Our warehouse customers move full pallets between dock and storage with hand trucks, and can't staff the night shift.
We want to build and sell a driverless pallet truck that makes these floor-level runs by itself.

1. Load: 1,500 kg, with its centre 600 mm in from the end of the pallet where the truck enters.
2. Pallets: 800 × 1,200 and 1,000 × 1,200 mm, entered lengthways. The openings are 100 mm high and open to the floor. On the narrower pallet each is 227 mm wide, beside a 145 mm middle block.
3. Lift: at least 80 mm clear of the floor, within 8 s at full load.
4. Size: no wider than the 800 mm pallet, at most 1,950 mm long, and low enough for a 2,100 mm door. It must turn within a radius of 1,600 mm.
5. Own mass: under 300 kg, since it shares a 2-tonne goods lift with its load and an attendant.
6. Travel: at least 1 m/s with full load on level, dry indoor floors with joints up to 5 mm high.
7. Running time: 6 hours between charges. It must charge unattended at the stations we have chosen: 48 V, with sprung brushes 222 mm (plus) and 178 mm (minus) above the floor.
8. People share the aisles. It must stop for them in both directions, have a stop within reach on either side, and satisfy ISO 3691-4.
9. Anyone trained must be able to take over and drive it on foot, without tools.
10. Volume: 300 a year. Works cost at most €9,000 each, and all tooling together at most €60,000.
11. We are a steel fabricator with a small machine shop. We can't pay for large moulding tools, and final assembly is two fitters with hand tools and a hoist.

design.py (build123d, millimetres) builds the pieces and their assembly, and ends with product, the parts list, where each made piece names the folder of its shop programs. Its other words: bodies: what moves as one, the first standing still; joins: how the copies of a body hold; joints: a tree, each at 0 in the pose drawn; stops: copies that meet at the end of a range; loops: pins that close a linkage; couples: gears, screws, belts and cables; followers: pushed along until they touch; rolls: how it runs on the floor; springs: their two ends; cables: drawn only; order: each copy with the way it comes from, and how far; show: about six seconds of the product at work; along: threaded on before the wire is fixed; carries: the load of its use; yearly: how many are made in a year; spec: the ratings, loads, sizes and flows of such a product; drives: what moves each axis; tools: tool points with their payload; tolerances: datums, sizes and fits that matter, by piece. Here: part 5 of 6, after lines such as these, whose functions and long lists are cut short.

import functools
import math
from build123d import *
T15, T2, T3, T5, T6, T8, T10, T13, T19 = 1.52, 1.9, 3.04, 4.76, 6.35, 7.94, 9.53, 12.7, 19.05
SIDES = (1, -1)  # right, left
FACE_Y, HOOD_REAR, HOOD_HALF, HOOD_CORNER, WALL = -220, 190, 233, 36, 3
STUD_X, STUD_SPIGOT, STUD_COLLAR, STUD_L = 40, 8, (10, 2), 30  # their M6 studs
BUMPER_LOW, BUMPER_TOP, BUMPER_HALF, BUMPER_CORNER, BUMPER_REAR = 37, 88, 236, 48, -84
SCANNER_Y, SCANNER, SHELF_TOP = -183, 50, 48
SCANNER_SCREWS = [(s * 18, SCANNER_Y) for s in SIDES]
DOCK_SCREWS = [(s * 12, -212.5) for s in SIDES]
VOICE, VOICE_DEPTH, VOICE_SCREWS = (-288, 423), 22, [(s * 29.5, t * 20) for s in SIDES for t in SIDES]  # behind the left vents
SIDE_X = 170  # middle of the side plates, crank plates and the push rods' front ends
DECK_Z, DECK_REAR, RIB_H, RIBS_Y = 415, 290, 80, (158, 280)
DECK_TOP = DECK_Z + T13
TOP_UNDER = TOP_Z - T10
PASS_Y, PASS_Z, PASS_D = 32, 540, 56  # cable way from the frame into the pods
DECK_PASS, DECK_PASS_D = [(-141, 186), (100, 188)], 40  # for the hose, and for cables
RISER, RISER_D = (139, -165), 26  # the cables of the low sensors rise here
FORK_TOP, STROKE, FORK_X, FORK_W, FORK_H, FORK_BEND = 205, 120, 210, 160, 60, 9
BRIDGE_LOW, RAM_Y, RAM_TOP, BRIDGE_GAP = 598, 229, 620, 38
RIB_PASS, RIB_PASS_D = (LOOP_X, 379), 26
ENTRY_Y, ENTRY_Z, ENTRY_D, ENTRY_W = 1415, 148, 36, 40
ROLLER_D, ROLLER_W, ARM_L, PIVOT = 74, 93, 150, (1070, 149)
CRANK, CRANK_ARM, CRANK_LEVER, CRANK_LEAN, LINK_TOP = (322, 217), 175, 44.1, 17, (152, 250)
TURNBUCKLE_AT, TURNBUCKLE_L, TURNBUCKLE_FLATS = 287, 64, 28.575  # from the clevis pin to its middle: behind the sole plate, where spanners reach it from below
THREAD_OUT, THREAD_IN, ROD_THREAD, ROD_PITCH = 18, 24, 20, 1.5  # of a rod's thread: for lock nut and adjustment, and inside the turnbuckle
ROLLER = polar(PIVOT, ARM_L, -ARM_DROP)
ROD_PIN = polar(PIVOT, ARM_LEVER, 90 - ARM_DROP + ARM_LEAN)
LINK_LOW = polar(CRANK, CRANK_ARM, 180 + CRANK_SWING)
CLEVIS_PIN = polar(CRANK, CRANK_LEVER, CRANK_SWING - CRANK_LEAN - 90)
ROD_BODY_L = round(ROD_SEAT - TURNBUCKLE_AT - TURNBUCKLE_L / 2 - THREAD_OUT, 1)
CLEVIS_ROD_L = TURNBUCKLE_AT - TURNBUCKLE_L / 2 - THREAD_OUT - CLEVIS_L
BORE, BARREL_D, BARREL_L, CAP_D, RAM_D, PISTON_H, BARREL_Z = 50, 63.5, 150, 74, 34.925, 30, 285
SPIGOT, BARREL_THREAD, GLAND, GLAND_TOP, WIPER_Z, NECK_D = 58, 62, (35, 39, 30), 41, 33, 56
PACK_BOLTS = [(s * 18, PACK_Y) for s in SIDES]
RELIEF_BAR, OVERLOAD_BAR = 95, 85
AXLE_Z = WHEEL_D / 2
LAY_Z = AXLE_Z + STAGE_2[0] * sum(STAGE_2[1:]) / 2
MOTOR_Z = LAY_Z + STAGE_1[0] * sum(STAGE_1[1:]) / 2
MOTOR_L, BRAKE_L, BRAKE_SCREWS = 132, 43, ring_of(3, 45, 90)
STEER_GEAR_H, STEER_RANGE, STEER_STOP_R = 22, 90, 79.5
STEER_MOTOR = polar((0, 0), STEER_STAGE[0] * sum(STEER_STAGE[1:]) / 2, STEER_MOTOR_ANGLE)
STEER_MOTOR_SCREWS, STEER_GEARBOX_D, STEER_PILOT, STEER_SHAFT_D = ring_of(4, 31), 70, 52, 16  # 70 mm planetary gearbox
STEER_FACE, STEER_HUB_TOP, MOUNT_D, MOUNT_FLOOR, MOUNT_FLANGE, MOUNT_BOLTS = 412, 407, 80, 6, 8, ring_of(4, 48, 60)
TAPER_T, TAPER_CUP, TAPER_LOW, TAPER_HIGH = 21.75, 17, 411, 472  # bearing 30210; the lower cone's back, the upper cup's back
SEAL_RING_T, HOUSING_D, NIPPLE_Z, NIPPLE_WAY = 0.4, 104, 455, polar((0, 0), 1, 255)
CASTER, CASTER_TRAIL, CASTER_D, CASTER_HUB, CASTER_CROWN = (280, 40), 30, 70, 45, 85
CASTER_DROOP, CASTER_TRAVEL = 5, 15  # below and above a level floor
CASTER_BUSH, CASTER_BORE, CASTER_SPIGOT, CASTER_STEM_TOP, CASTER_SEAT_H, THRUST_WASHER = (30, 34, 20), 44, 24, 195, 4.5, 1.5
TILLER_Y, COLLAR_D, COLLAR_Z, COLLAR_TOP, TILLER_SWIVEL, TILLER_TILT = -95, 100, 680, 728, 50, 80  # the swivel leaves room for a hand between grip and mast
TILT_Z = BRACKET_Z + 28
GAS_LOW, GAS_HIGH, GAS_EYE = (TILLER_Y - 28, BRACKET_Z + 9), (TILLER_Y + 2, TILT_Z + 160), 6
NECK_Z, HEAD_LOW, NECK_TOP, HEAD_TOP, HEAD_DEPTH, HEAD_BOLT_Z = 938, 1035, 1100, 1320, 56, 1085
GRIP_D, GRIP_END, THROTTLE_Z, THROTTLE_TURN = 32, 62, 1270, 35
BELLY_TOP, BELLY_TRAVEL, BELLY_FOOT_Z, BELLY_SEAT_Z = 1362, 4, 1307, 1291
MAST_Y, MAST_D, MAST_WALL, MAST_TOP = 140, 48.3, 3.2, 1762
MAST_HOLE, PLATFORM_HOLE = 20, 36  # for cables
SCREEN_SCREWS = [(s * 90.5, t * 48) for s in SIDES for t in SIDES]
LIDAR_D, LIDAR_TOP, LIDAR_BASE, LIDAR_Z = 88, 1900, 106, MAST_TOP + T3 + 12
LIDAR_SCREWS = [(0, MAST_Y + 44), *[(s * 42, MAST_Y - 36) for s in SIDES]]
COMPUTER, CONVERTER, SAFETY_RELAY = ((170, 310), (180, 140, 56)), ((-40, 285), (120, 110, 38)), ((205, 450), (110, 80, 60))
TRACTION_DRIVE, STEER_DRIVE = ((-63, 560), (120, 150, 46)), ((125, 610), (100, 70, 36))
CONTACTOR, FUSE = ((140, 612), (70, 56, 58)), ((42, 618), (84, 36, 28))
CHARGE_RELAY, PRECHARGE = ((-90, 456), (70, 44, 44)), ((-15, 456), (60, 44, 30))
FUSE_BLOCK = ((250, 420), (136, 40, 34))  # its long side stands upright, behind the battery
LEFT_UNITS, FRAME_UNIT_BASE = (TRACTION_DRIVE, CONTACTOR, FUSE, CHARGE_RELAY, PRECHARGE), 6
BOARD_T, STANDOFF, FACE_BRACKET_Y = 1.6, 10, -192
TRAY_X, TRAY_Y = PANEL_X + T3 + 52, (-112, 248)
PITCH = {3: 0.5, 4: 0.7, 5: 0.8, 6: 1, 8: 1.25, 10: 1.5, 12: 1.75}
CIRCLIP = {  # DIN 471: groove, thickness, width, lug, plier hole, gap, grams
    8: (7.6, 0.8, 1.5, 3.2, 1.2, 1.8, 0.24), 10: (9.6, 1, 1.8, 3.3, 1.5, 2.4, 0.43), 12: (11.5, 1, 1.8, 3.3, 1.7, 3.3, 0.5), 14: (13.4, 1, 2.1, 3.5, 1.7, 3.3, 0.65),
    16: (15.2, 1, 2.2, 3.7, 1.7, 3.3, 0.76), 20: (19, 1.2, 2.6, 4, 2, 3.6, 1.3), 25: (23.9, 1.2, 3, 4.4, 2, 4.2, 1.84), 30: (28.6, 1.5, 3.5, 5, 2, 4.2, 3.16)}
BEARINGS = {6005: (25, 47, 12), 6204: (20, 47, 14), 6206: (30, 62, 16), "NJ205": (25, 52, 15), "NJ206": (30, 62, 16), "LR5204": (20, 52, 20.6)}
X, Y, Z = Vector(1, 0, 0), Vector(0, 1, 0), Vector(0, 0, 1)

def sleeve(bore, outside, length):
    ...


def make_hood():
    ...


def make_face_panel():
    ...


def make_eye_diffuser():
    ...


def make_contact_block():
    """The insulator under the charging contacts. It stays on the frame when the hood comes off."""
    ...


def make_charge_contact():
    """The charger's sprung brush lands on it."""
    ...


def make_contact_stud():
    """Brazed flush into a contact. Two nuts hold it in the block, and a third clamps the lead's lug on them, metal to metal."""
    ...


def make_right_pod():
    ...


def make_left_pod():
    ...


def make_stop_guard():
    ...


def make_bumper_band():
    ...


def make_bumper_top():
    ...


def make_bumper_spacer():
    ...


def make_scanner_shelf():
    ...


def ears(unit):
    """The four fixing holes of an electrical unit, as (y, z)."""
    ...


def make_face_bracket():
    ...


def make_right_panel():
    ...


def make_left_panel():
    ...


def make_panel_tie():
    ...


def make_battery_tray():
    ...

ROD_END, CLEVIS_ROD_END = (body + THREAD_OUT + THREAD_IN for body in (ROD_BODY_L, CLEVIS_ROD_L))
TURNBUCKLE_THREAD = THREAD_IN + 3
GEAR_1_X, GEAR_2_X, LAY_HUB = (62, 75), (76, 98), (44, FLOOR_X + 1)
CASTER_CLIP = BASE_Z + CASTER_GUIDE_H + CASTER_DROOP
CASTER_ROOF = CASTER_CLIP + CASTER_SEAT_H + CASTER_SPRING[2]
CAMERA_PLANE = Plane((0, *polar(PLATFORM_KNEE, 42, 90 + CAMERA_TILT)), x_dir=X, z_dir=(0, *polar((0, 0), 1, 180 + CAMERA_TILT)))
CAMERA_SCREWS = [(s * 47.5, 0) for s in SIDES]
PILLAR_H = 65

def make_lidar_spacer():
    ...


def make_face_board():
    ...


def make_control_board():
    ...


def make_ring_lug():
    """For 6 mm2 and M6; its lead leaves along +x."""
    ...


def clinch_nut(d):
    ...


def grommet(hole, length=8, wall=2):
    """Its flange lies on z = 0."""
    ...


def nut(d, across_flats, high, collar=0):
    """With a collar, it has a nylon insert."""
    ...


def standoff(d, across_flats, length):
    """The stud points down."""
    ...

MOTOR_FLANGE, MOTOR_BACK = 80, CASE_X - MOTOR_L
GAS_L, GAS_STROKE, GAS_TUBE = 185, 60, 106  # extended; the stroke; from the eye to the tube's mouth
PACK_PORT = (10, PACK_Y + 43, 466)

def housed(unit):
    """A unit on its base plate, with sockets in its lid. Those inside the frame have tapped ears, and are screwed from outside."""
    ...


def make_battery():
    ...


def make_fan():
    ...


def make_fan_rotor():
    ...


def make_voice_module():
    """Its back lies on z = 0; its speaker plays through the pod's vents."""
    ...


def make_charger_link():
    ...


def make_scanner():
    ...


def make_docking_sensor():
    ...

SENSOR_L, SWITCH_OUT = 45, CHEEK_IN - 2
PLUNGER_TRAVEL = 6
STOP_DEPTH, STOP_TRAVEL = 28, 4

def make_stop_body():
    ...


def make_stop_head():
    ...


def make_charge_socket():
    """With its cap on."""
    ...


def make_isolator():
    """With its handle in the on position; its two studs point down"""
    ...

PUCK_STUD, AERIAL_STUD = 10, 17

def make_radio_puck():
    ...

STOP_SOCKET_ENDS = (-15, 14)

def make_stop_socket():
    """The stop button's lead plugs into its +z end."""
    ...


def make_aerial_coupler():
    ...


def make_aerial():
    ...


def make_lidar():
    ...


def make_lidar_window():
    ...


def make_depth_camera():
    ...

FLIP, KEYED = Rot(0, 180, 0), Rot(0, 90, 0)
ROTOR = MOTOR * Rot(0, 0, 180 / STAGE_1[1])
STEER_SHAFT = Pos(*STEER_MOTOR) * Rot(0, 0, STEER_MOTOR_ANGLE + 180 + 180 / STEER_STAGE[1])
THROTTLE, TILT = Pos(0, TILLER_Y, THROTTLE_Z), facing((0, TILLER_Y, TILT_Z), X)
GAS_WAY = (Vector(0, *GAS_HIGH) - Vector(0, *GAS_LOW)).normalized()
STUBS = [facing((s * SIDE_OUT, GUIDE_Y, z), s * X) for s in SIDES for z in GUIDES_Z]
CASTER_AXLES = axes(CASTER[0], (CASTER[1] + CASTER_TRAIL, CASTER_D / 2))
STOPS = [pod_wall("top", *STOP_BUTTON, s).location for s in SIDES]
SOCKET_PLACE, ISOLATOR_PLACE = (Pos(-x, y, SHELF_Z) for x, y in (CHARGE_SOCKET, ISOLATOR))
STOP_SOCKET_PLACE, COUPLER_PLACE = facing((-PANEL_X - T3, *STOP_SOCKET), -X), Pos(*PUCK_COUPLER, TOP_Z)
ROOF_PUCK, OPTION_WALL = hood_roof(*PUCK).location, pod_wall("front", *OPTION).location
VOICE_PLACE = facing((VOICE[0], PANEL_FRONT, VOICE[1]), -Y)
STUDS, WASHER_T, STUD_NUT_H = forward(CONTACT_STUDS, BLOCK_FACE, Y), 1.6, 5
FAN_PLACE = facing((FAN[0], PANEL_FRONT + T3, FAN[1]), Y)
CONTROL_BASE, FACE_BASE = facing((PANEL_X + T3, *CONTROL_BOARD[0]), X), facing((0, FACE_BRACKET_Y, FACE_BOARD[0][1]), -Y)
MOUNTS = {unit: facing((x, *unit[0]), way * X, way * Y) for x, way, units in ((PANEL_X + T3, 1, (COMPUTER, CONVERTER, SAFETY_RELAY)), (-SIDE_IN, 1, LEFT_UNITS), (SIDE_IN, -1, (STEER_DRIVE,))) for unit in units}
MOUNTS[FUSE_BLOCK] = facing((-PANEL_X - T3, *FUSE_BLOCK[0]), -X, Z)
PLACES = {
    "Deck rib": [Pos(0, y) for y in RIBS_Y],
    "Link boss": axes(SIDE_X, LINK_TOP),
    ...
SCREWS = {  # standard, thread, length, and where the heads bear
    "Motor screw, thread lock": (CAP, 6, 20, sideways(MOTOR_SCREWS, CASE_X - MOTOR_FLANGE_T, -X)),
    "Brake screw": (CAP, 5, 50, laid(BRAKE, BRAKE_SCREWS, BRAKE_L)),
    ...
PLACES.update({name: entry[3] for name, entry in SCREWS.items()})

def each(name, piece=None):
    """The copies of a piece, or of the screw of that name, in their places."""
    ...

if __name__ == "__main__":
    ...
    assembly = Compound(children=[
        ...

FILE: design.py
        *each("Cover pillar", standoff(4, 7, PILLAR_H)),  # Cover pillar
        *each("Lidar spacer", make_lidar_spacer()),  # Lidar spacer
        make_lidar(),  # Navigation lidar-1
        Pos(0, MAST_Y) * make_lidar_window(),  # Lidar window-1
        CAMERA_PLANE.location * make_depth_camera(),  # Depth camera-1
        *each("Aerial", make_aerial()),  # Aerial
        *each("Aerial nut", nut(12, 16, 3)),  # Aerial nut
        COUPLER_PLACE * make_aerial_coupler(),  # Aerial coupler-1
        COUPLER_PLACE * Pos(0, 0, -T10) * FLIP * nut(12, 16, 3),  # Aerial coupler nut-1
        MOUNTS[TRACTION_DRIVE] * housed(TRACTION_DRIVE),  # Traction drive-1
        MOUNTS[STEER_DRIVE] * housed(STEER_DRIVE),  # Steering drive-1
        MOUNTS[CONTACTOR] * housed(CONTACTOR),  # Contactor-1
        MOUNTS[FUSE] * housed(FUSE),  # Main fuse-1
        MOUNTS[PRECHARGE] * housed(PRECHARGE),  # Precharge relay-1
        MOUNTS[CHARGE_RELAY] * housed(CHARGE_RELAY),  # Charge relay-1
        make_right_panel(),  # Right panel-1
        make_left_panel(),  # Left panel-1
        *each("Panel nut", clinch_nut(4)),  # Panel nut
        *each("Pod nut", clinch_nut(5)),  # Pod nut
        *each("Panel tie", make_panel_tie()),  # Panel tie
        MOUNTS[COMPUTER] * housed(COMPUTER),  # Computer-1
        MOUNTS[CONVERTER] * housed(CONVERTER),  # Converter-1
        MOUNTS[SAFETY_RELAY] * housed(SAFETY_RELAY),  # Safety relay-1
        MOUNTS[FUSE_BLOCK] * housed(FUSE_BLOCK),  # Fuse block-1
        *each("Fuse block nut", clinch_nut(4)),  # Fuse block nut
        STOP_SOCKET_PLACE * make_stop_socket(),  # Stop lead socket-1
        STOP_SOCKET_PLACE * Pos(0, 0, -T3) * FLIP * nut(12, 16, 3),  # Stop lead socket nut-1
        *each("Board standoff", standoff(3, 5.5, STANDOFF)),  # Board standoff
        CONTROL_BASE * Pos(0, 0, STANDOFF) * make_control_board(),  # Control board-1
        FAN_PLACE * make_fan(),  # Fan-1
        FAN_PLACE * make_fan_rotor(),  # Fan rotor-1
        Pos(-TRAY_X, 0) * make_battery_tray(),  # Battery tray-1
        *each("Tray nut", clinch_nut(5)),  # Tray nut
        Pos(-TRAY_X, 0) * make_battery(),  # Battery-1
        make_face_bracket(),  # Face bracket-1
        FACE_BASE * Pos(0, 0, STANDOFF) * make_face_board(),  # Face board-1
        make_charger_link(),  # Charger link-1
        make_bumper_band(),  # Bumper band-1
        make_bumper_top(),  # Bumper top-1
        Pos(*RISER, BUMPER_TOP) * grommet(RISER_D),  # Bumper grommet-1
        make_scanner_shelf(),  # Scanner shelf-1
        *each("Bumper spacer", make_bumper_spacer()),  # Bumper spacer
        make_scanner(),  # Safety scanner-1
        make_docking_sensor(),  # Docking sensor-1
        make_hood(),  # Hood-1
        *each("Hood washer", sleeve(6.4, 18, 1.6)),  # Hood washer
        make_face_panel(),  # Face panel-1
        *each("Eye diffuser", make_eye_diffuser()),  # Eye diffuser
        *each("Face nut", nut(4, 7, 3.2, 1.8)),  # Face nut
        make_contact_block(),  # Contact block-1
        *each("Charge contact", make_charge_contact()),  # Charge contact
        *each("Contact stud", make_contact_stud()),  # Contact stud
        *each("Contact washer", sleeve(6.4, 12, WASHER_T)),  # Contact washer
        *each("Contact nut", nut(6, 10, STUD_NUT_H)),  # Contact nut
        *each("Contact lug", make_ring_lug()),  # Contact lug
        *each("Lug nut", nut(6, 10, 5.2, 1.8)),  # Lug nut
        ROOF_PUCK * make_radio_puck(),  # Radio puck-1
        ROOF_PUCK * Pos(0, 0, -WALL) * FLIP * nut(12, 16, 3),  # Radio puck nut-1
        make_right_pod(),  # Right pod-1
        make_left_pod(),  # Left pod-1

        *each("Option nut", nut(3, 5.5, 2.4, 1.6)),  # Option nut
        VOICE_PLACE * make_voice_module(),  # Voice module-1
        SOCKET_PLACE * make_charge_socket(),  # Charge socket-1
        SOCKET_PLACE * Pos(0, 0, -T3) * FLIP * nut(25, 30, 4),  # Charge socket nut-1
        ISOLATOR_PLACE * make_isolator(),  # Isolator-1
        ISOLATOR_PLACE * Pos(0, 0, -T3) * FLIP * nut(25, 30, 4),  # Isolator nut-1
        *each("Stop guard", make_stop_guard()),  # Stop guard
        *each("Emergency stop", make_stop_body()),  # Emergency stop
        *each("Emergency stop head", make_stop_head()),  # Emergency stop head
        *each("Emergency stop nut", nut(16, 19, 4)),  # Emergency stop nut
        *each("Motor screw, thread lock"),  # Motor screw, thread lock
        *each("Brake screw"),  # Brake screw
        *each("Gear cover screw"),  # Gear cover screw
        *each("Wheel screw, thread lock"),  # Wheel screw, thread lock
        *each("Gear case bolt, thread lock"),  # Gear case bolt, thread lock
        *each("Spindle bolt, thread lock"),  # Spindle bolt, thread lock
        *each("Steering dog, thread lock"),  # Steering dog, thread lock
        *each("Steering stop, thread lock"),  # Steering stop, thread lock
        *each("Steering housing bolt"),  # Steering housing bolt
        *each("Steering motor screw, thread lock"),  # Steering motor screw, thread lock
        *each("Steering mount bolt, thread lock"),  # Steering mount bolt, thread lock
        *each("Rear guard screw, thread lock"),  # Rear guard screw, thread lock
        *each("Power pack bolt"),  # Power pack bolt
        *each("Cylinder bolt"),  # Cylinder bolt
        *each("Ram screw, thread lock"),  # Ram screw, thread lock
        *each("Rail bolt, thread lock"),  # Rail bolt, thread lock
        *each("Top plate screw, thread lock"),  # Top plate screw, thread lock
        *each("Caster screw, thread lock"),  # Caster screw, thread lock
        *each("Tiller housing screw, thread lock"),  # Tiller housing screw, thread lock
        *each("Reader screw, nylon patch"),  # Reader screw, nylon patch
        *each("Collar screw"),  # Collar screw
        *each("Tilt switch screw, nylon patch"),  # Tilt switch screw, nylon patch
        *each("Arm cover screw, thread lock"),  # Arm cover screw, thread lock
        *each("Head screw"),  # Head screw
        *each("Head bolt"),  # Head bolt
        *each("Mast bolt, thread lock"),  # Mast bolt, thread lock
        *each("Screen screw"),  # Screen screw
        *each("Lid screw, thread lock"),  # Lid screw, thread lock
        *each("Camera screw, thread lock"),  # Camera screw, thread lock
        *each("Lidar screw"),  # Lidar screw
        *each("Platform screw, thread lock"),  # Platform screw, thread lock
        *each("Drive screw, thread lock"),  # Drive screw, thread lock
        *each("Unit screw, thread lock"),  # Unit screw, thread lock
        *each("Board screw"),  # Board screw
        *each("Fan screw, nylon patch"),  # Fan screw, nylon patch
        *each("Panel bolt, thread lock"),  # Panel bolt, thread lock
        *each("Tie screw"),  # Tie screw
        *each("Tray screw, thread lock"),  # Tray screw, thread lock
        *each("Battery screw, thread lock"),  # Battery screw, thread lock
        *each("Face bracket screw, thread lock"),  # Face bracket screw, thread lock
        *each("Charger link screw, nylon patch"),  # Charger link screw, nylon patch
        *each("Scanner screw"),  # Scanner screw
        *each("Bumper bolt"),  # Bumper bolt
        *each("Face screw"),  # Face screw
        *each("Contact block screw, nylon patch"),  # Contact block screw, nylon patch
        *each("Hood screw, nylon patch"),  # Hood screw, nylon patch
        *each("Voice module screw, nylon patch"),  # Voice module screw, nylon patch
        *each("Option screw"),  # Option screw
        *each("Pod screw, nylon patch"),  # Pod screw, nylon patch
    ])


# ---------------------------------------------------------------- the product
def every(*names):
    """The copies of pieces; a name that ends in its number stands for that copy alone."""
    return [copy for name in names for copy in ([name] if name.rpartition("-")[2].isdigit() else [f"{name}-{k + 1}" for k in range(len(PLACES.get(name, [0])))])]


def of(side, *names):
    """The copies on the right (side 0) or on the left (side 1)."""
    return [copy for copies in map(every, names) for copy in copies[side * len(copies) // 2:(side + 1) * len(copies) // 2]]


def made(material, finish, *names, **more):
    return {name: {"folder": name.lower().replace(" ", "_"), "material": material, "finish": finish, **more} for name in names}


def bought(what, material, finish, grams, *threads, **more):
    return {"bought": what, "material": material, "finish": finish, "grams": grams, **({"threads": list(threads)} if threads else {}), **more}


def thread(male, d, pitch, start, end, spot=(0, 0)):
    """Along z."""
    return {"male": male, "d": d, "pitch": pitch, "from": [*spot, start], "to": [*spot, end]}


def tapped(d, spots, start, end):
    return [thread(False, d, PITCH[d], start, end, spot) for spot in spots]


def with_nut(name, what, material, finish, grams, d, pitch, span, nut_high=3):
    """A unit that is sold with the nut that holds it in its hole."""
    return {name: bought(what, material, finish, grams, thread(True, d, pitch, *span)), f"{name} nut": bought(what, "brass", "nickel", round(d * d / 120, 1), thread(False, d, pitch, 0, nut_high))}


def bearing(name, size, kind=None, grams=0):
    """A bearing's two rings; kind names one that isn't a plain ball bearing of the stock list."""
    what = f"{kind}, {' x '.join(map(str, BEARINGS[size]))}"
    return {f"{name} bearing {ring} ring": bought(what, "bearing steel 100Cr6", "ground steel", round(share * grams)) if kind else {"bought": f"BEARING {size}"} for ring, share in (("inner", 0.35), ("outer", 0.65))}


def frame_unit(unit, what, material, finish, grams):
    (y, z), _ = unit
    return bought(what, material, finish, grams, *tapped(4, [(u - y, v - z) for u, v in ears(unit)], 0, FRAME_UNIT_BASE))


def circlips(size, *names):
    floor, thickness, *_, grams = CIRCLIP[size]
    what = f"shaft circlip DIN 471 {size} x {thickness}, groove {floor} x {thickness + 0.1:.1f}"
    return {name: bought(what, "spring steel", "blackened spring steel", grams, flexible=True) for name in names}


def bush(what, grams):
    return bought(what, "mild steel strip with sintered bronze and PTFE lining", "tin-plated steel", grams)


def parallel_key(wide, high, length):
    return bought(f"parallel key DIN6885 A {wide} x {high} x {length}, steel C45", "steel C45", "bright steel", round(0.0074 * wide * high * length, 1))


S355, S235, DC01, C45, ALLOY = "structural steel S355", "mild steel S235", "steel DC01", "steel C45", "alloy steel 42CrMo4"
ALUMINIUM, ACETAL, BLACK, GREY, WHITE = "aluminium 6061-T6", "acetal (POM)", "#17181a paint", "#3d4247 paint", "#f1f0f3 paint"
TRACTION_MOTOR = "AC servo motor 48 V 900 W, 2.9 N m, 3000 rpm, 80 mm flange, with sin/cos safety encoder and rear shaft"
STEERING_MOTOR = "servo gear motor 48 V 200 W with absolute encoder, 23 N m at 75 rpm out of a 70 mm planetary gearbox with taper roller output bearings for 3200 N radial"
BRAKE_UNIT, TAPER = "spring-applied brake 8 N m, 24 V, bore 14, 103 x 42.8, with hand release lever", "taper roller bearing 30210, 50 x 90 x 21.75"
DRIVE_WHEEL, LOAD_ROLLER = "polyurethane drive wheel 230 x 75, pilot 40 and six holes 9 on 60, 900 kg", "polyurethane pallet truck roller 74 x 93, seats 47, 700 kg"
CASTER_WHEEL, GAS_SPRING = "polyurethane caster wheel 70 x 40 with sealed bearings for a 12 axle, 200 kg", "gas spring with eyes 6/15, stroke 60, length 185, 300 N"
THROTTLE_UNIT, ENCODER = "Hall throttle sensor 24 V with return spring, belly switch, button inputs and CAN", "absolute magnetic encoder 24 V, ring 50 with bore 30, and reader"
SCREEN_UNIT, LIDAR, FAN_UNIT = "touch screen 7 inch, 24 V 6 W, with button inputs", "navigation lidar 360 degrees, 24 V 8 W", "axial fan 60 x 60 x 25, 24 V 2 W, 38 m3/h"
STOP_UNIT, PROXIMITY = "potted emergency stop switch M16 with plugged lead, mushroom 30, two opening contacts", "inductive proximity switch M12, 24 V, 4 mm"
SENSOR_THREAD = thread(True, 12, 1, 0, -SENSOR_L)
BALL_PAIR = "spherical washer and conical seat DIN 6319 C and D for M16, hardened"

PIECES = {
    **made(S355, BLACK, "Base plate", "Right side plate", "Left side plate", "Deck", "Deck rib", "Top plate", "Top lug", "Link boss", "Hood post", "Heel plate", "Sole plate", "Cheek", "Crank lug", "Bridge rib", "Ram pad", "Crank tube", "Crank plate", "Crank boss",
           "Lift link", "Clevis", "Rod head", "Arm plate", "Arm tie", "Bracket base", "Bracket cheek", "Spring lug", "Mast foot"),
    **made(S235, BLACK, "Hood strap", "Battery tray", "Tiller arm", "Tilt cam", "Arm strip", "Tiller neck", "Neck packer", "Mast pipe", "Platform", "Face bracket"),
    **made(DC01, BLACK, "Arm cover", "Screen box", "Box end", "Box lid", "Platform cover", "Rear guard"),
    **made(S355, GREY, "Right blade", "Left blade", "Blade stiffener", "Pivot doubler", "Tip plate", "Tip skirt"),
    **made(S235, GREY, "Entry lug", "Bridge cap"),
    **made(S235, WHITE, "Bumper band", "Bumper top", "Scanner shelf"),
    **made(S235, "zinc steel", "Right panel", "Left panel", "Caster crown", "Caster leg", "Caster stem", "Grip tube", "Roller spacer", "Bumper spacer"),
    **made(ALLOY, "ground steel", "Crank shaft", "Link pin", "Clevis pin", "Rod pin", "Pivot pin", "Roller axle", "Wheel axle", "Lay shaft"),
    **made(ALLOY, "blackened steel", "Guide stub", "Axle gear", "Lay gear", "Motor pinion", "Steering pinion"),
    **made(C45, "blackened steel", "Steering gear", "Steering spindle", "Steering housing", "Tiller spindle", "Guide rail", "Axle spacer"),
    **made(C45, "zinc steel", "Entry pin", "Caster axle", "Tilt pin", "Lower spring pin", "Upper spring pin", "Throttle shaft"),
    **made(ALUMINIUM, "aluminium", "Gear case", "Gear cover", "Steering mount", "Caster guide", "Caster housing", "Tiller housing", "Panel tie", "Lidar spacer"),
    **made(ALUMINIUM, BLACK, "Tiller collar"),
    **made(ACETAL, "white plastic", "Guide pad", "Entry roller", "Spring spacer", "Caster spring seat"),
    **made("copper", "copper", "Charge contact"),
    **made("copper", "copper", "Contact stud", threads=[thread(True, 6, 1, STUD_COLLAR[1] + 2, STUD_L)]),
    **made(S355, BLACK, "Barrel", threads=[thread(True, BARREL_THREAD, 1.5, 8, 20), thread(True, BARREL_THREAD, 1.5, BARREL_L - 20, BARREL_L - 8)]),
    **made(S355, BLACK, "Cylinder base", threads=[thread(False, BARREL_THREAD, 1.5, 10.5, 20)]),
    **made(S355, BLACK, "Cylinder head", threads=[thread(False, BARREL_THREAD, 1.5, -20, -10.5)]),
    **made(C45, "steel", "Piston", threads=[thread(False, 20, 1.5, PISTON_H - 17, PISTON_H)]),
    **made(C45, "chrome", "Ram", threads=[thread(True, 20, 1.5, -16, -3)]),
    **made(S355, BLACK, "Push rod", threads=[thread(True, ROD_THREAD, ROD_PITCH, ROD_BODY_L + 3, ROD_END)]),
    **made(S355, BLACK, "Clevis rod", threads=[thread(True, ROD_THREAD, ROD_PITCH, CLEVIS_ROD_L + 3, CLEVIS_ROD_END)]),
    **made(C45, "zinc steel", "Turnbuckle", threads=[thread(False, ROD_THREAD, ROD_PITCH, start, start + TURNBUCKLE_THREAD) for start in (0, TURNBUCKLE_L - TURNBUCKLE_THREAD)]),
    **made("spring steel", "steel", "Caster spring", "Belly spring"),
    **made("ABS", WHITE, "Hood", "Right pod", "Left pod"),
    **made("acrylic", "#121012 plastic", "Face panel"),
    **made("acrylic", "#ff5a3c plastic", "Eye diffuser"),
    **made("phenolic laminate", "#2c7a2a plastic", "Contact block"),
    **made("PA6-GF30", "#17181a plastic", "Head front", "Head rear"),
    **made("ABS", "#e8590f plastic", "Throttle"),
    **made("ABS", "#b3262e plastic", "Belly button"),
    **made("ABS", "#e8c713 plastic", "Stop guard"),
    **made("FR4", "green", "Control board", "Face board"),
    **{name: {"bought": f"{standard} {'M' * (standard != 'TAPPING')}{d}x{length}"} for name, (standard, d, length, _) in SCREWS.items()},
    **{name: {"bought": what} for name, what in (("Guide nut, thread lock", "ISO4035 M20x1.5"), ("Rod lock nut", "ISO4035 M20x1.5"), ("Head nut", "ISO7040 M8"), ("Face nut", "ISO10511 M4"), ("Option nut", "ISO10511 M3"),
                                                 ("Contact washer", "ISO7089 M6"), ("Lug nut", "ISO7040 M6"), ("Fuse block nut", "CLINCH M4"),
                                                 ("Cover dowel", "ISO2338 6x16"), ("Tiller stop pin", "ISO2338 12x32"), ("Base O-ring", f"ORING {SPIGOT}x2.5"), ("Steering mount washer", "ISO7089 M6"), ("Head washer", "ISO7089 M8"),
                                                 ("Lid nut", "CLINCH M4"), ("Pillar nut", "CLINCH M4"), ("Panel nut", "CLINCH M4"), ("Pod nut", "CLINCH M5"), ("Tray nut", "CLINCH M5"))},
    **bearing("Gearbox", 6005), **bearing("Roller", 6204), **bearing("Tiller", 6206, "deep-groove ball bearing 6206-2RS", 200), **bearing("Guide", "LR5204", "double-row track roller LR5204-2RS with a thick outer ring", 200),
    **bearing("Wheel", "NJ206", "cylindrical roller bearing NJ206", 205), **bearing("Axle", "NJ205", "cylindrical roller bearing NJ205", 140),
    **circlips(8, "Lower spring circlip", "Upper spring circlip"), **circlips(10, "Entry circlip"), **circlips(12, "Motor circlip", "Caster axle circlip", "Tilt circlip"),
    **circlips(16, "Link circlip", "Steering circlip"), **circlips(20, "Rod circlip", "Clevis circlip", "Guide circlip"), **circlips(25, "Crank circlip"), **circlips(30, "Axle circlip", "Tiller circlip", "Caster stem circlip"),
    "Steering key": parallel_key(5, 5, 25), "Motor key": parallel_key(4, 4, 14), "Brake key": parallel_key(5, 5, 16), "Lay key": parallel_key(8, 7, 14), "Axle key": parallel_key(8, 7, 20),
    "Link bush": bush("wrapped composite bush 16 x 18 x 15", 6), "Clevis bush": bush("wrapped composite bush 20 x 23 x 25", 19), "Caster bush": bush("wrapped composite bush 30 x 34 x 20", 31),
    "Gland bush": bush("wrapped composite bush 35 x 39 x 30", 53), "Rod bush": bush("flanged composite bush 20 x 23 x 21.5, flange 30", 20),
    "Pivot bush": bush("flanged composite bush 25 x 28 x 11.5, flange 35", 15), "Crank bush": bush("flanged composite bush 25 x 28 x 21.5, flange 35", 25), "Tilt bush": bush("flanged composite bush 12 x 14 x 7, flange 20", 3),
    "Clevis washer": bush("composite thrust washer 20 x 32 x 1.5", 5.5),
    **{name: bought(f"slotted spring pin ISO 8752 5 x {long}, heavy duty, 17.54 kN", "spring steel", "oiled spring steel", grams) for name, long, grams in (("Pivot spring pin", 36, 3.3), ("Axle spring pin", 28, 2.6))},
    **{name: bought("slotted spring pin ISO 8752 3 x 24, heavy duty, 6.32 kN", "spring steel", "oiled spring steel", 0.8) for name in ("Throttle pin", "Belly pin")},
    "Hub pin": bought("slotted spring pin ISO 8752 3 x 12, heavy duty, 6.32 kN", "spring steel", "oiled spring steel", 0.4),
    "Hood washer": bought("large washer ISO 7093 for M6, 6.4 x 18 x 1.6", S235, "zinc steel", 2.8),
    "Ram washer": bought("large washer ISO 7093 for M10, 10.5 x 30 x 2.5", S235, "zinc steel", 12),
    "Ball washer": bought(BALL_PAIR, C45, "blackened steel", 13),
    "Ball seat": bought(BALL_PAIR, C45, "blackened steel", 19),
    **{name: bought("shim ring 25 x 35 x 1, steel, DIN 988", S235, "bright steel", 3.7) for name in ("Lay shim", "Crank shim")},
    "Guide shim": bought("shim ring 9 x 15 x 1, steel, DIN 988", S235, "bright steel", 0.9),
    "Clevis rod nut": bought("thin hexagon nut DIN 439 M20x1.5, left-hand", S235, "zinc steel", 35, thread(False, ROD_THREAD, ROD_PITCH, 0, 10)),
    "Contact nut": bought("hexagon nut DIN 934 M6, brass", "brass", "brass", 2.6, thread(False, 6, 1, 0, STUD_NUT_H)),
    "Contact lug": bought("bare ring terminal 6 mm2, M6", "copper, tinned", "tin", 2.1),
    "Tip plug": bought("blanking plug M12x1 with hexagon socket", "PA6", "black plastic", 1.3, thread(True, 12, 1, 0, -4.5)),
    "Steering seal ring": bought("sheet steel seal ring for the taper roller bearing 30210, sealing on the outer ring", DC01, "zinc steel", 15),
    "Grease nipple": bought("straight cone-head grease nipple M6, 7 across flats", S235, "zinc steel", 3, thread(True, 6, 1, 0, -5.5)),
    **{f"{name} grommet": bought(f"push-in rubber grommet for a hole of {hole}", "rubber", "black rubber", grams)
       for name, hole, grams in (("Tiller", 16, 0.7), ("Mast", MAST_HOLE, 1.3), ("Bumper", RISER_D, 1.8), ("Rib", RIB_PASS_D, 1.8), ("Platform", PLATFORM_HOLE, 2.5), ("Deck", DECK_PASS_D, 4.3), ("Frame", PASS_D, 4))},
    "Blade clip": bought("self-adhesive clip for two 3 mm cables", "PA6", "black plastic", 0.4),
    "Loop clip": bought("self-adhesive clip for four 3 mm cables", "PA6", "black plastic", 0.9),
    "Oil plug ring": bought("flat sealing ring DIN 7603 10 x 14 x 1, copper, for M10", "copper", "copper", 0.6),
    "Steering bearing outer ring": bought(TAPER, "bearing steel 100Cr6", "ground steel", 178),
    "Steering bearing inner ring": bought(TAPER, "bearing steel 100Cr6", "ground steel", 362),
    "Spindle nut": bought("self-locking slotted shaft nut M50x1.5, 70 x 11", C45, "blackened steel", 140, thread(False, 50, 1.5, 0, 11)),
    "Oil plug": bought("screw plug DIN908 M10x1, steel, hexagon socket 5", S235, "zinc steel", 7.3, thread(True, 10, 1, -1.5, -8)),
    "Axle seal": bought("rotary shaft seal 35 x 52 x 7, type A, nbr", "rubber", "black rubber", 18),
    "Lay cap": bought("gearbox sealing cap 28 x 4, nbr on a steel cup", "rubber", "black rubber", 5),
    "Piston seal": bought("hydraulic piston seal 50 x 40 x 7, polyurethane u-cup, 400 bar", "polyurethane rubber", "blue rubber", 4.8),
    "Ram wiper": bought("rod wiper 35 x 43 x 5, nbr", "rubber", "black rubber", 3),
    "Wear strip": bought("split piston wear strip 50 x 47 x 9.7, PTFE and bronze", "PTFE", "brown plastic", 6, flexible=True),
    "Hose elbow": bought("adjustable hydraulic elbow M14x1.5, 315 bar", S235, "zinc steel", 62, thread(True, 14, 1.5, 0, -12)),
    "Board standoff": bought("male-female hexagon standoff M3 x 10 + 6, 5.5 across flats, brass", "brass", "brass", 2.2, thread(True, 3, 0.5, -0.75, -6), thread(False, 3, 0.5, STANDOFF, STANDOFF - 6)),
    "Cover pillar": bought("male-female hexagon standoff M4 x 65 + 6, 7 across flats, brass", "brass", "nickel", 23, thread(True, 4, 0.7, -1.05, -6), thread(False, 4, 0.7, PILLAR_H, PILLAR_H - 6)),
    "Traction motor": bought(TRACTION_MOTOR, "aluminium", "black paint", 2500, *tapped(5, BRAKE_SCREWS, MOTOR_BACK, MOTOR_BACK + 10)),
    "Traction motor rotor": bought(TRACTION_MOTOR, C45, "steel", 1100),
    "Brake": bought(BRAKE_UNIT, S235, "zinc steel", 1356),
    "Brake disc": bought(BRAKE_UNIT, "steel hub, aluminium disc with linings", "black", 144),
    "Steering motor": bought(STEERING_MOTOR, "aluminium", "black paint", 2600, *tapped(5, STEER_MOTOR_SCREWS, STEER_FACE, STEER_FACE + 10)),
    "Steering motor shaft": bought(STEERING_MOTOR, C45, "steel", 210),
    "Drive wheel": bought(DRIVE_WHEEL, "cast iron", "grey paint", 3900),
    "Drive tyre": bought(DRIVE_WHEEL, "polyurethane", "#7a2a1e plastic", 1150),
    "Load roller": bought(LOAD_ROLLER, S235, "blackened steel", 700),
    "Load roller tyre": bought(LOAD_ROLLER, "polyurethane", "#3a1a18 plastic", 200),
    "Caster wheel": bought(CASTER_WHEEL, "cast iron", "grey paint", 450),
    "Caster tyre": bought(CASTER_WHEEL, "polyurethane", "#3a1a18 plastic", 66),
    "Power pack": bought(f"hydraulic power pack 48 V 0.8 kW, 1 cc gear pump, 0.7 l tank, relief {RELIEF_BAR} bar, pressure switch {OVERLOAD_BAR} bar, with check and flow valves, 24 V lowering valve with hand override, and motor relay", "aluminium", "dark grey paint", 6270,
                         *tapped(8, PACK_BOLTS, DECK_TOP, DECK_TOP + 16), {"male": False, "d": 14, "pitch": 1.5, "from": list(PACK_PORT), "to": list(Vector(PACK_PORT) - 14 * Y)}),
    "Gas spring": bought(GAS_SPRING, S235, "black paint", 56),
    "Gas spring rod": bought(GAS_SPRING, C45, "chrome", 30),
    "Battery": bought("lithium iron phosphate battery pack 48 V 40 Ah, with BMS protection, thermistor and keyed power sockets", DC01, "dark blue paint", 18000),
    "Traction drive": frame_unit(TRACTION_DRIVE, "servo drive 48 V, 25 A, 75 A peak, CAN, two-channel safe torque off, encoder signals passed through", "aluminium", "black paint", 850),
    "Steering drive": frame_unit(STEER_DRIVE, "servo drive 48 V, 6 A, 18 A peak, CAN, two-channel safe torque off, fused", "aluminium", "black paint", 280),
    "Contactor": frame_unit(CONTACTOR, "sealed DC contactor 48 V 125 A with mirror contact, coil 24 V with suppressor, brass inserts", "PA6", "black plastic", 380),
    "Main fuse": frame_unit(FUSE, "fuse 100 A 80 V in a covered holder with brass inserts", "PA6", "black plastic", 110),
    "Fuse block": bought("covered fuse block 58 V with negative bus, fuses 10 A, 40 A and 40 A", "PA6", "black plastic", 170),
    "Precharge relay": frame_unit(PRECHARGE, "precharge relay 48 V with resistor 47 ohm 25 W, coil 24 V with suppressor", "aluminium", "aluminium", 90),
    "Charge relay": frame_unit(CHARGE_RELAY, "two-pole DC relay 48 V 60 A, coil 24 V with suppressor, brass inserts", "PA6", "black plastic", 180),
    "Computer": bought("fanless navigation computer 24 V 30 W, with Ethernet switch, CAN, Wi-Fi and 5G", "aluminium", "dark grey paint", 1500),
    "Converter": bought("DC converter 48 V to 24 V, 10 A, with remote on and off", "aluminium", "aluminium", 480),
    "Safety relay": bought("configurable safety relay 24 V, PL d: two-channel stop, scanner and mode inputs, two sensor inputs, speed and direction monitor, relay outputs 6 A, safe torque off outputs, contactor monitoring, CAN", "PA6", "yellow plastic", 420),
    "Fan": bought(FAN_UNIT, "PBT-GF30", "black plastic", 38),
    "Fan rotor": bought(FAN_UNIT, "PBT-GF30", "dark grey plastic", 26),
    "Voice module": bought("voice and horn module with speaker, 24 V 5 W", "ABS", "black plastic", 90, *tapped(3, VOICE_SCREWS, 0, 7)),
    "Charger link": bought("short-range radio link to the charger, 24 V 1 W", "ABS", "black plastic", 80),
    "Safety scanner": bought("safety laser scanner 24 V 4 W, 270 degrees, two outputs, switchable fields", "aluminium", "#101012 plastic", 190, *tapped(3, SCANNER_SCREWS, SHELF_TOP, SHELF_TOP + 7)),
    "Docking sensor": bought("docking distance sensor 24 V 0.5 W", "ABS", "black plastic", 14, *tapped(3, DOCK_SCREWS, SHELF_TOP, SHELF_TOP + 7)),
    "Navigation lidar": bought(LIDAR, "aluminium", BLACK, 750, *tapped(5, LIDAR_SCREWS, LIDAR_Z, LIDAR_Z + 11.5)),
    "Lidar window": bought(LIDAR, "PC", "#5a0d10 plastic", 250),
    "Depth camera": bought("stereo depth camera, USB 5 V 3 W", "aluminium", "#141416 paint", 115, *tapped(4, CAMERA_SCREWS, 0, 7)),
    "Screen": bought(SCREEN_UNIT, "ABS", "#17181a plastic", 520, *tapped(3, SCREEN_SCREWS, 0, 5)),
    "Screen glass": bought(SCREEN_UNIT, "glass", "#eef1f8 paint", 42),
    "Fork tip camera": bought("barrel camera M12, 24 V 1 W", "brass", "black paint", 30, SENSOR_THREAD),
    "Fork tip sensor": bought("photoelectric sensor M12, 24 V, 300 mm", "brass", "black paint", 28, SENSOR_THREAD),
    "Pallet sensor": bought("photoelectric sensor M12, 24 V, 50 mm", "brass", "black paint", 28, SENSOR_THREAD),
    "Lift switch": bought(PROXIMITY, "brass", "nickel", 26, SENSOR_THREAD),
    **{name: bought("sensor lock nut M12x1, 17 across flats", "brass", "nickel", 4, thread(False, 12, 1, 0, 4)) for name in ("Fork sensor nut", "Lift switch nut")},
    "Tilt switch": bought("flat inductive proximity switch 24 V, 3 mm, flush, normally open", "PA6", "black plastic", 4),
    "Tiller encoder ring": bought(ENCODER, "stainless steel 304", "steel", 85),
    "Tiller encoder reader": bought(ENCODER, "PA6", "black plastic", 12),
    "Throttle sensor": bought(THROTTLE_UNIT, "PA6", "#8a1c18 plastic", 60),
    "Throttle sensor hub": bought(THROTTLE_UNIT, "brass", "brass", 18),
    "Belly switch plunger": bought(THROTTLE_UNIT, "brass", "brass", 3),
    **with_nut("Charge socket", "charging socket 48 V 30 A, two poles and a pilot contact, M25 mount, with cap", "PA6", "black plastic", 32, 25, 1.5, (0, -14), 4),
    **with_nut("Isolator", "battery isolator switch 48 V 150 A, M25 mount", "PA6", "black plastic", 70, 25, 1.5, (0, -14), 4),
    **with_nut("Horn button", "sealed black push switch M22 with lead, 24 V 2 A", "aluminium", "black paint", 20, 22, 1, (0, -16)),
    **with_nut("Lift button", "sealed black push switch M12 with lead, 24 V 1 A", "aluminium", "black paint", 4, 12, 0.75, (0, -9.9)),
    **with_nut("Screen button", "sealed black push switch M22 with lead, 24 V 2 A", "aluminium", "black paint", 20, 22, 1, (0, -16)),
    **with_nut("Key switch", "sealed key switch M22 with leads, off, manual and automatic, 24 V 2 A", "zinc", "chrome", 56, 22, 1, (0, -16)),
    **with_nut("Aerial", "whip aerial for 5G, M12 mount", "TPE", "black plastic", 28, 12, 1, (0, -AERIAL_STUD)),
    **with_nut("Radio puck", "Wi-Fi puck aerial, M12 mount", "ABS", "#d9d7da plastic", 35, 12, 1, (0, -PUCK_STUD)),
    **with_nut("Aerial coupler", "right-angle coaxial bulkhead coupler, M12 mount", "brass", "nickel", 30, 12, 1, (0, -AERIAL_STUD)),
    **with_nut("Stop lead socket", "keyed bulkhead feed-through M12, four poles, 24 V 2 A", "brass", "nickel", 20, 12, 1, (0, STOP_SOCKET_ENDS[0])),
    **with_nut("Emergency stop", STOP_UNIT, "PA6", "black plastic", 10, 16, 1, (0, -12), 4),
    "Emergency stop head": bought(STOP_UNIT, "PA6", "red plastic", 6),
}

HANDS = ("right", "left")
BODIES = {
    "frame": every("Base plate"),
    "drive unit": every("Steering spindle", "Spindle nut", "Steering bearing inner ring", "Steering seal ring", "Steering gear", "Steering dog, thread lock", "Spindle bolt, thread lock", "Gear case bolt, thread lock", "Gear case", "Gear cover", "Cover dowel", "Gear cover screw", "Oil plug", "Oil plug ring",
                        "Traction motor", "Motor screw, thread lock", "Brake", "Brake screw", "Gearbox bearing outer ring", "Wheel bearing outer ring", "Axle bearing outer ring", "Axle seal", "Lay cap"),
    "steering pinion": every("Steering motor shaft", "Steering pinion", "Steering key", "Steering circlip"),
    "wheel": every("Wheel axle", "Axle gear", "Axle spacer", "Axle key", "Axle circlip", "Wheel bearing inner ring", "Axle bearing inner ring", "Drive wheel", "Drive tyre", "Wheel screw, thread lock"),
    "lay shaft": every("Lay shaft", "Lay gear", "Lay key", "Lay shim", "Gearbox bearing inner ring"),
    "rotor": every("Traction motor rotor", "Motor pinion", "Motor key", "Motor circlip", "Brake disc", "Brake key"),
    "forks": every("Right blade", "Left blade", "Blade stiffener", "Sole plate", "Pivot doubler", "Pivot bush", "Tip plate", "Tip skirt", "Entry lug", "Entry pin", "Entry circlip", "Heel plate", "Cheek", "Crank lug", "Guide rail", "Rail bolt, thread lock",
                   "Bridge rib", "Ram pad", "Bridge cap", "Crank shaft", "Crank shim", "Tip plug", "Ball washer", "Ball seat",
                   "Crank circlip", "Ram", "Piston", "Piston seal", "Wear strip", "Ram screw, thread lock", "Fork tip camera", "Fork tip sensor", "Pallet sensor", "Fork sensor nut", "Ram washer", "Blade clip") + every("Loop clip")[:3],
    "tiller base": every("Tiller spindle", "Tiller bearing inner ring", "Tiller stop pin", "Tiller circlip", "Tiller encoder ring", "Tiller collar", "Collar screw", "Bracket base", "Bracket cheek", "Spring lug", "Tilt bush", "Tilt switch",
                         "Tilt switch screw, nylon patch", "Tiller grommet", "Lower spring pin", "Lower spring circlip"),
    "tiller arm": every("Tiller arm", "Tilt cam", "Tilt pin", "Tilt circlip", "Arm strip", "Arm cover", "Arm cover screw, thread lock", "Tiller neck", "Neck packer", "Upper spring pin", "Upper spring circlip", "Spring spacer", "Head front", "Head rear", "Head screw", "Head bolt",
                        "Head washer", "Head nut", "Throttle sensor", "Grip tube", "Belly spring", "Horn button", "Horn button nut", "Lift button", "Lift button nut"),
    "gas tube": every("Gas spring"),
    "gas rod": every("Gas spring rod"),
    "throttle": every("Throttle sensor hub", "Throttle shaft", "Hub pin", "Throttle", "Throttle pin"),
    "belly button": every("Belly button", "Belly pin"),
    "belly switch": every("Belly switch plunger"),
    "fan rotor": every("Fan rotor"),
    **{f"guide roller {k + 1}": [copy] for k, copy in enumerate(every("Guide bearing outer ring"))},
}
for k, hand in enumerate(HANDS):
    BODIES.update({
        f"{hand} crank": of(k, "Crank tube", "Crank plate", "Crank boss", "Crank bush", "Clevis bush") + [f"Link bush-{k + 3}"],
        f"{hand} link": of(k, "Lift link") + every("Link pin")[k:4:2] + [f"Link circlip-{2 * k + n}" for n in (1, 2, 5, 6)],
        f"{hand} rod": of(k, "Clevis", "Clevis washer", "Clevis pin", "Clevis circlip", "Clevis rod", "Clevis rod nut", "Turnbuckle", "Rod lock nut", "Push rod", "Rod head", "Rod bush"),
        f"{hand} arm": of(k, "Arm plate", "Arm tie", "Pivot pin", "Pivot spring pin", "Roller axle", "Axle spring pin", "Roller spacer", "Roller bearing inner ring", "Rod pin", "Rod circlip"),
        f"{hand} roller": of(k, "Load roller", "Load roller tyre", "Roller bearing outer ring"),
        f"{hand} entry roller": of(k, "Entry roller"),
        f"{hand} caster": of(k, "Caster crown", "Caster leg", "Caster stem", "Caster spring seat", "Caster stem circlip", "Caster axle", "Caster axle circlip"),
        f"{hand} caster wheel": of(k, "Caster wheel", "Caster tyre"),
        f"{hand} stop": of(k, "Emergency stop head"),
    })


def joined(how, *pairs):
    """Each copy of the first piece with the copy of the second that lies at its place in the list."""
    return [[copy, hosts[k * len(hosts) // len(copies)], how] for a, b in pairs for copies, hosts in [[every(*n) if isinstance(n, tuple) else every(n) for n in (a, b)]] for k, copy in enumerate(copies)]


SIDE_PLATES, BLADES, PANELS = (tuple(f"{hand.title()} {name}" for hand in HANDS) for name in ("side plate", "blade", "panel"))
JOINS = [
    # MIG fillets; TIG on the screen box
    *joined("weld", (SIDE_PLATES, "Base plate"), (SIDE_PLATES, "Deck"), ("Top lug", SIDE_PLATES), (SIDE_PLATES, "Hood strap"), ("Deck rib", "Deck"), (SIDE_PLATES, "Deck rib-1"), (SIDE_PLATES, "Deck rib-2"), ("Link boss", SIDE_PLATES),
            ("Hood post", "Top plate"), (BLADES, "Heel plate"), ("Cheek", "Heel plate"), ("Cheek", BLADES), ("Pivot doubler", BLADES), ("Tip plate", BLADES), ("Tip skirt", "Tip plate"), ("Tip skirt", BLADES), ("Entry lug", "Tip plate"),
            ("Sole plate", "Heel plate"), ("Cheek", "Sole plate"), ("Blade stiffener", BLADES), ("Blade stiffener", "Sole plate"), ("Crank boss", "Crank plate"), ("Crank lug", "Heel plate"), ("Crank lug", "Sole plate"), ("Crank lug", BLADES), ("Clevis rod", "Clevis"), ("Tilt cam", "Tiller arm"),
            ("Cheek", "Bridge rib-1"), ("Cheek", "Bridge rib-2"), ("Bridge rib", "Ram pad"), ("Bridge rib", "Bridge cap"), ("Bridge cap", "Heel plate"), ("Crank plate", "Crank tube"), ("Rod head", "Push rod"),
            ("Arm plate", "Arm tie"), ("Caster stem", "Caster crown"), ("Caster leg", "Caster crown"), ("Bracket cheek", "Bracket base"), ("Spring lug", "Bracket base"), ("Arm strip", "Tiller arm"), ("Tiller neck", "Tiller arm"), ("Neck packer", "Tiller neck"), ("Neck packer", "Tiller arm"), ("Mast pipe", "Mast foot"),
            ("Screen box", "Mast pipe"), ("Box end", "Screen box"), ("Platform", "Mast pipe"), ("Bumper top", "Bumper band"), ("Scanner shelf", "Bumper band")),
    # bushes, dowels, spring pins, the shaft seal and the sealing cap are sold oversize for an H7 hole, and are drawn at the hole's size
    *joined("press", ("Guide pad", "Guide stub"), ("Guide bearing inner ring", "Guide stub"), ("Steering bearing outer ring", "Steering housing"), ("Steering bearing inner ring-1", "Steering spindle"), ("Cover dowel", "Gear case"),
            ("Axle seal", "Gear case"), ("Lay cap", "Gear case"), ("Wheel bearing inner ring", "Wheel axle"), ("Axle bearing inner ring", "Wheel axle"), ("Gearbox bearing inner ring", "Lay shaft"), ("Caster bush", ("Caster guide-1", "Caster housing-1", "Caster guide-2", "Caster housing-2")), ("Pivot bush", "Pivot doubler"),
            ("Crank bush", "Crank tube"), ("Link bush", ("Link boss", "Crank plate")), ("Clevis bush", "Crank boss"), ("Rod bush", "Rod head"), ("Roller bearing outer ring", "Load roller"), ("Pivot spring pin", "Arm plate"), ("Axle spring pin", "Arm plate"),
            ("Tiller bearing outer ring", "Tiller housing"), ("Tiller stop pin", "Tiller spindle"), ("Tilt bush", "Bracket cheek"), ("Throttle pin", "Throttle shaft"), ("Throttle pin", "Throttle"), ("Belly pin", "Belly button"),
            ("Hub pin", "Throttle shaft"), ("Wheel bearing outer ring", "Gear case"), ("Gland bush", "Cylinder head"), ("Axle gear", "Wheel axle"), ("Lay gear", "Lay shaft")),
    *joined("press", ("Base O-ring", "Cylinder base"), ("Piston seal", "Piston")),  # they are sprung into their grooves
    *joined("press", ("Lid nut", "Screen box"), ("Pillar nut", "Platform"), ("Panel nut", "Right panel"), ("Fuse block nut", "Left panel"), ("Pod nut", PANELS), ("Tray nut", "Battery tray")),  # clinched: the sheet flows into their shanks
    *joined("press", ("Frame grommet", SIDE_PLATES + PANELS), ("Deck grommet", "Deck"), ("Rib grommet", "Deck rib-2"), ("Tiller grommet", "Bracket base"), ("Mast grommet", "Mast pipe"), ("Platform grommet", "Platform"), ("Bumper grommet", "Bumper top")),
    *joined("braze", ("Contact stud", ("Charge contact", "Charge contact"))),
    *joined("snap", ("Crank circlip", "Crank shaft"), ("Tilt circlip", "Tilt pin"), ("Caster axle circlip", "Caster axle")),
    *joined("glue", ("Eye diffuser", "Face panel"), ("Tiller encoder ring", "Tiller spindle"), ("Blade clip", BLADES), ("Loop clip", ("Heel plate",) * 3 + ("Deck rib-2",))),
]


def joint(name, kind, on, at, axis, moves=None, **more):
    return {"name": name, "type": kind, "on": on, "moves": moves or name, "at": list(at), "axis": list(axis), **more}


JOINTS = [
    joint("steering", "hinge", "frame", (0, 0, TAPER_HIGH), Z, "drive unit", range=[-STEER_RANGE, STEER_RANGE]),  # its drive ends the range; the dog meets a stop screw 3 degrees further
    joint("traction", "hinge", "drive unit", (0, 0, AXLE_Z), -X, "wheel"),
    joint("lift", "slide", "frame", (0, RAM_Y, RAM_TOP), Z, "forks", range=[-STROKE, 0]),
    joint("steering pinion", "hinge", "frame", (*STEER_MOTOR, DECK_Z), Z),
    joint("lay shaft", "hinge", "drive unit", (GEAR_2_X[0], 0, LAY_Z), -X),
    joint("rotor", "hinge", "drive unit", (0, 0, MOTOR_Z), -X),
    joint("tiller swivel", "hinge", "frame", (0, TILLER_Y, TOP_UNDER), Z, "tiller base", range=[-TILLER_SWIVEL, TILLER_SWIVEL], holds_by="hand"),
    joint("tiller tilt", "hinge", "tiller base", (0, TILLER_Y, TILT_Z), X, "tiller arm", range=[0, TILLER_TILT], holds_by="hand"),  # let go, the gas spring stands it up
    joint("gas tube", "hinge", "tiller arm", (0, *GAS_HIGH), X),
    joint("gas rod", "slide", "gas tube", (0, *GAS_LOW), GAS_WAY, range=[math.dist(GAS_LOW, GAS_HIGH) - GAS_L, math.dist(GAS_LOW, GAS_HIGH) - GAS_L + GAS_STROKE]),
    joint("throttle", "hinge", "tiller arm", THROTTLE.position, X, range=[-THROTTLE_TURN, THROTTLE_TURN], holds_by="hand"),  # let go, the spring in its sensor centres it
    joint("belly button", "slide", "tiller arm", (0, TILLER_Y, HEAD_TOP), -Z, range=[0, BELLY_TRAVEL]),
    joint("belly switch", "slide", "tiller arm", (0, TILLER_Y, BELLY_SEAT_Z), -Z, range=[0, PLUNGER_TRAVEL]),
    joint("fan rotor", "hinge", "frame", FAN_PLACE.position, Y),
    *[joint(f"guide roller {k + 1}", "hinge", "frame", at.position, X) for k, at in enumerate(PLACES["Guide bearing outer ring"])],
]
LOOPS = [{"between": ["gas rod", "tiller base"], "at": [0, *GAS_LOW], "axis": list(X)}]
STOPS_AT = [("lift", 0, "Piston-1", "Cylinder head-1"), ("lift", -STROKE, "Piston-1", "Cylinder base-1"), ("tiller tilt", 0, "Tiller arm-1", "Bracket base-1"), ("tiller tilt", TILLER_TILT, "Tiller arm-1", "Bracket base-1"),
            *[("tiller swivel", s * TILLER_SWIVEL, "Tiller stop pin-1", "Top plate-1") for s in SIDES], ("belly button", BELLY_TRAVEL, "Belly button-1", "Head rear-1")]
SPRINGS = [{"copy": "Belly spring-1", "from": ["tiller arm", [0, TILLER_Y, BELLY_SEAT_Z]], "to": ["belly button", [0, TILLER_Y, BELLY_FOOT_Z]]}]

for k, (s, hand) in enumerate(zip(SIDES, HANDS)):
    JOINTS += [
        joint(f"{hand} crank", "hinge", "forks", (s * SIDE_X, *CRANK), X),
        joint(f"{hand} link", "hinge", f"{hand} crank", (s * SIDE_X, *LINK_LOW), X),
        joint(f"{hand} rod", "hinge", f"{hand} crank", (s * SIDE_X, *CLEVIS_PIN), X),
        joint(f"{hand} arm", "hinge", "forks", (s * FORK_X, *PIVOT), X),
        joint(f"{hand} roller", "hinge", f"{hand} arm", (s * FORK_X, *ROLLER), -X),
        joint(f"{hand} entry roller", "hinge", "forks", (s * FORK_X, ENTRY_Y, ENTRY_Z), X),
        joint(f"{hand} caster", "turn-slide", "frame", (s * CASTER[0], CASTER[1], CASTER_ROOF), Z, range=[-CASTER_DROOP, CASTER_TRAVEL]),  # it droops only where the floor falls away under it
        joint(f"{hand} caster wheel", "hinge", f"{hand} caster", CASTER_AXLES[k].position, -X),
        joint(f"{hand} stop", "slide", "frame", STOPS[k].position, -Plane(STOPS[k]).z_dir, range=[0, STOP_TRAVEL]),
    ]
    LOOPS += [{"between": [f"{hand} link", "frame"], "at": [s * SIDE_X, *LINK_TOP], "axis": list(X)}, {"between": [f"{hand} rod", f"{hand} arm"], "at": [s * FORK_X, *ROD_PIN], "axis": list(X)}]
    SPRINGS += [{"copy": f"Caster spring-{k + 1}", "from": ["frame", [s * CASTER[0], CASTER[1], CASTER_ROOF]], "to": [f"{hand} caster", [s * CASTER[0], CASTER[1], CASTER_CLIP + CASTER_SEAT_H]]}]


def put(names, *moves):
    """A step of the order: the moves lead from the pieces' place outward."""
    copies = [names] if isinstance(names, str) and names[0] == "@" else every(*([names] if isinstance(names, str) else names))
    if len(moves) == 1:
        return {"put": copies, "from": list(moves[0].normalized()), "travel": round(moves[0].length, 1)}
    return {"put": copies, **({"path": [list(move) for move in moves]} if moves else {})}


def slip(name, travel, *then, only=None):
    """The copies of a piece go in along their own axes, one step for each direction."""
    ways = {}
    for copy, place in zip(every(name), PLACES[name]):
        if only is None or copy in only:
            ways.setdefault(tuple(round(v, 4) for v in Plane(place).z_dir), []).append(copy)
    return [put(copies, travel * Vector(way), *then) for way, copies in ways.items()]


def screw_in(name, only=None):
    return slip(name, SCREWS[name][2] + 2, only=only)


def group(name, *steps):
    return {"group": name, "steps": list(steps)}


def rings(name, number):
    return f"{name} bearing inner ring-{number}", f"{name} bearing outer ring-{number}"


KEY_WAY, STEER_KEY_WAY = Plane(ROTOR).x_dir, Plane(STEER_SHAFT).x_dir
ORDER = [
    put("Base plate"), put(SIDE_PLATES, 600 * Z), put("Deck", 260 * Z), put("Deck rib-1", 200 * Y), put("Deck rib-2", 60 * Y), put("Top lug", 30 * Z), put("Link boss-1", 30 * X), put("Link boss-2", -30 * X),
    put("Hood strap", -110 * Y), put("Link bush-1", 30 * X), put("Link bush-2", -30 * X), put("Charger link", 30 * Y, 550 * Z), *screw_in("Charger link screw, nylon patch"),
    put(("Charge relay", "Precharge relay"), 260 * Z), put(("Traction drive", "Contactor", "Main fuse", "Steering drive"), 200 * Z), *screw_in("Drive screw, thread lock"),
    group("steering housing", put("Steering housing"), put("Grease nipple", 10 * Vector(NIPPLE_WAY))), put("@steering housing", 260 * Z), *screw_in("Steering housing bolt"), *screw_in("Steering stop, thread lock"),
    put("Power pack", 2.5 * Z, -330 * X), *screw_in("Power pack bolt"), *slip("Frame grommet", 10, only=every("Frame grommet")[:2]), *slip("Deck grommet", 15),
    put("Rib grommet", -12 * Y, -60 * Z), put("Loop clip-4", 20 * Y),
    group("motor", put(("Traction motor", "Traction motor rotor")), put(("Motor key", "Brake key"), 20 * KEY_WAY), put("Motor pinion", 30 * X), put("Motor circlip", 10 * X)),
    group("lay shaft", put("Lay shaft"), put("Lay key", 20 * Z), put("Lay gear", -40 * X), put("Lay shim", -20 * X), put(rings("Gearbox", 1), -20 * X)),
    group("steering gear", put("Steering spindle"), put("Steering seal ring-1", 110 * Z), put(rings("Steering", 1), 110 * Z), put("Steering gear", -30 * Z), *screw_in("Spindle bolt, thread lock"), *screw_in("Steering dog, thread lock")),
    group("drive unit", put("Gear case"), put("Cover dowel", 20 * X), put("Axle seal", -20 * X), put(rings("Wheel", 1), 70 * X), put("Wheel axle", -100 * X), put("Axle spacer", 70 * X), put("Axle key", 12 * Z, 50 * X),
          put("@lay shaft", 80 * X), put("Axle gear", 70 * X), put("Axle circlip", 25 * X), put(rings("Gearbox", 2), 20 * X), put(rings("Axle", 1), 20 * X), put("Lay cap", -15 * X), put("Gear cover", 30 * X), *screw_in("Gear cover screw"),
          put("Oil plug ring", 15 * X), put("Oil plug", 15 * X), put("@motor", -60 * X), *slip("Motor screw, thread lock", 150), put(("Brake", "Brake disc"), -50 * X), *screw_in("Brake screw"),
          put(("Drive wheel", "Drive tyre"), -190 * X), *screw_in("Wheel screw, thread lock"), put("@steering gear", 40 * Z), *screw_in("Gear case bolt, thread lock")),
    put("@drive unit", -520 * Z), put(rings("Steering", 2), 200 * Z), put("Steering seal ring-2", 200 * Z), put("Spindle nut", 200 * Z),
    group("steering motor", put("Steering mount"), put(("Steering motor", "Steering motor shaft"), 70 * Z), *screw_in("Steering motor screw, thread lock"), put("Steering key", 12 * STEER_KEY_WAY, -45 * Z), put("Steering pinion", -50 * Z),
          put("Steering circlip", -10 * Z)),
    put("@steering motor", 300 * Z), *slip("Steering mount washer", 230), *slip("Steering mount bolt, thread lock", 250),
    group("ram", put("Piston"), put("Piston seal", -20 * Z), put("Wear strip", 20 * Z), put("Ram", 25 * Z)),
    group("cylinder head", put("Cylinder head"), put("Gland bush", -55 * Z), put("Ram wiper", 15 * Z)),
    group("cylinder base", put("Cylinder base"), put("Base O-ring", 25 * Z), put("Hose elbow-1", -20 * Z)),
    group("cylinder", put("Barrel"), put("@ram", -360 * Z), put("@cylinder base", -30 * Z), put("@cylinder head", 230 * Z), put(("Ball washer", "Ball seat"), 40 * Z)),
    put("@cylinder", 190 * Z, 200 * Y), *screw_in("Cylinder bolt"), put("Hose elbow-2", 16 * Y, 200 * Z),
    put("Rear guard", 3 * Y, 220 * Z), *screw_in("Rear guard screw, thread lock"),
    *slip("Guide stub", 30), *slip("Guide nut, thread lock", 20), *[put(rings("Guide", n + 1), 30 * Plane(at).z_dir) for n, at in enumerate(STUBS)], *slip("Guide circlip", 10),
    *slip("Guide shim", 10, only=every("Guide shim")[:4]), *slip("Guide shim", 10, only=every("Guide shim")[4:]), *slip("Guide pad", -12),
    put("Lift switch", 55 * X), *slip("Lift switch nut", 26),
]
for k, (s, hand) in enumerate(zip(SIDES, HANDS)):
    upper, lower = (every("Link circlip")[first + 2 * k:first + 2 * k + 2] for first in (0, 4))
    ORDER += [
        group(f"{hand} crank", put(of(k, "Crank tube")), put(of(k, "Crank plate"), 50 * X), put(of(k, "Crank boss"), 30 * X), *slip("Crank bush", 30, only=of(k, "Crank bush")), put((f"Link bush-{k + 3}", *of(k, "Clevis bush")), 30 * X)),
        group(f"{hand} linked crank", put(f"@{hand} crank"), put(of(k, "Lift link"), -130 * Z), put(f"Link pin-{k + 3}", 50 * X), *slip("Link circlip", 8, only=lower)),
        put(f"@{hand} linked crank", -28 * Z, 220 * Y), put(f"Link pin-{k + 1}", s * 50 * X), *slip("Link circlip", 8, only=upper),
    ]
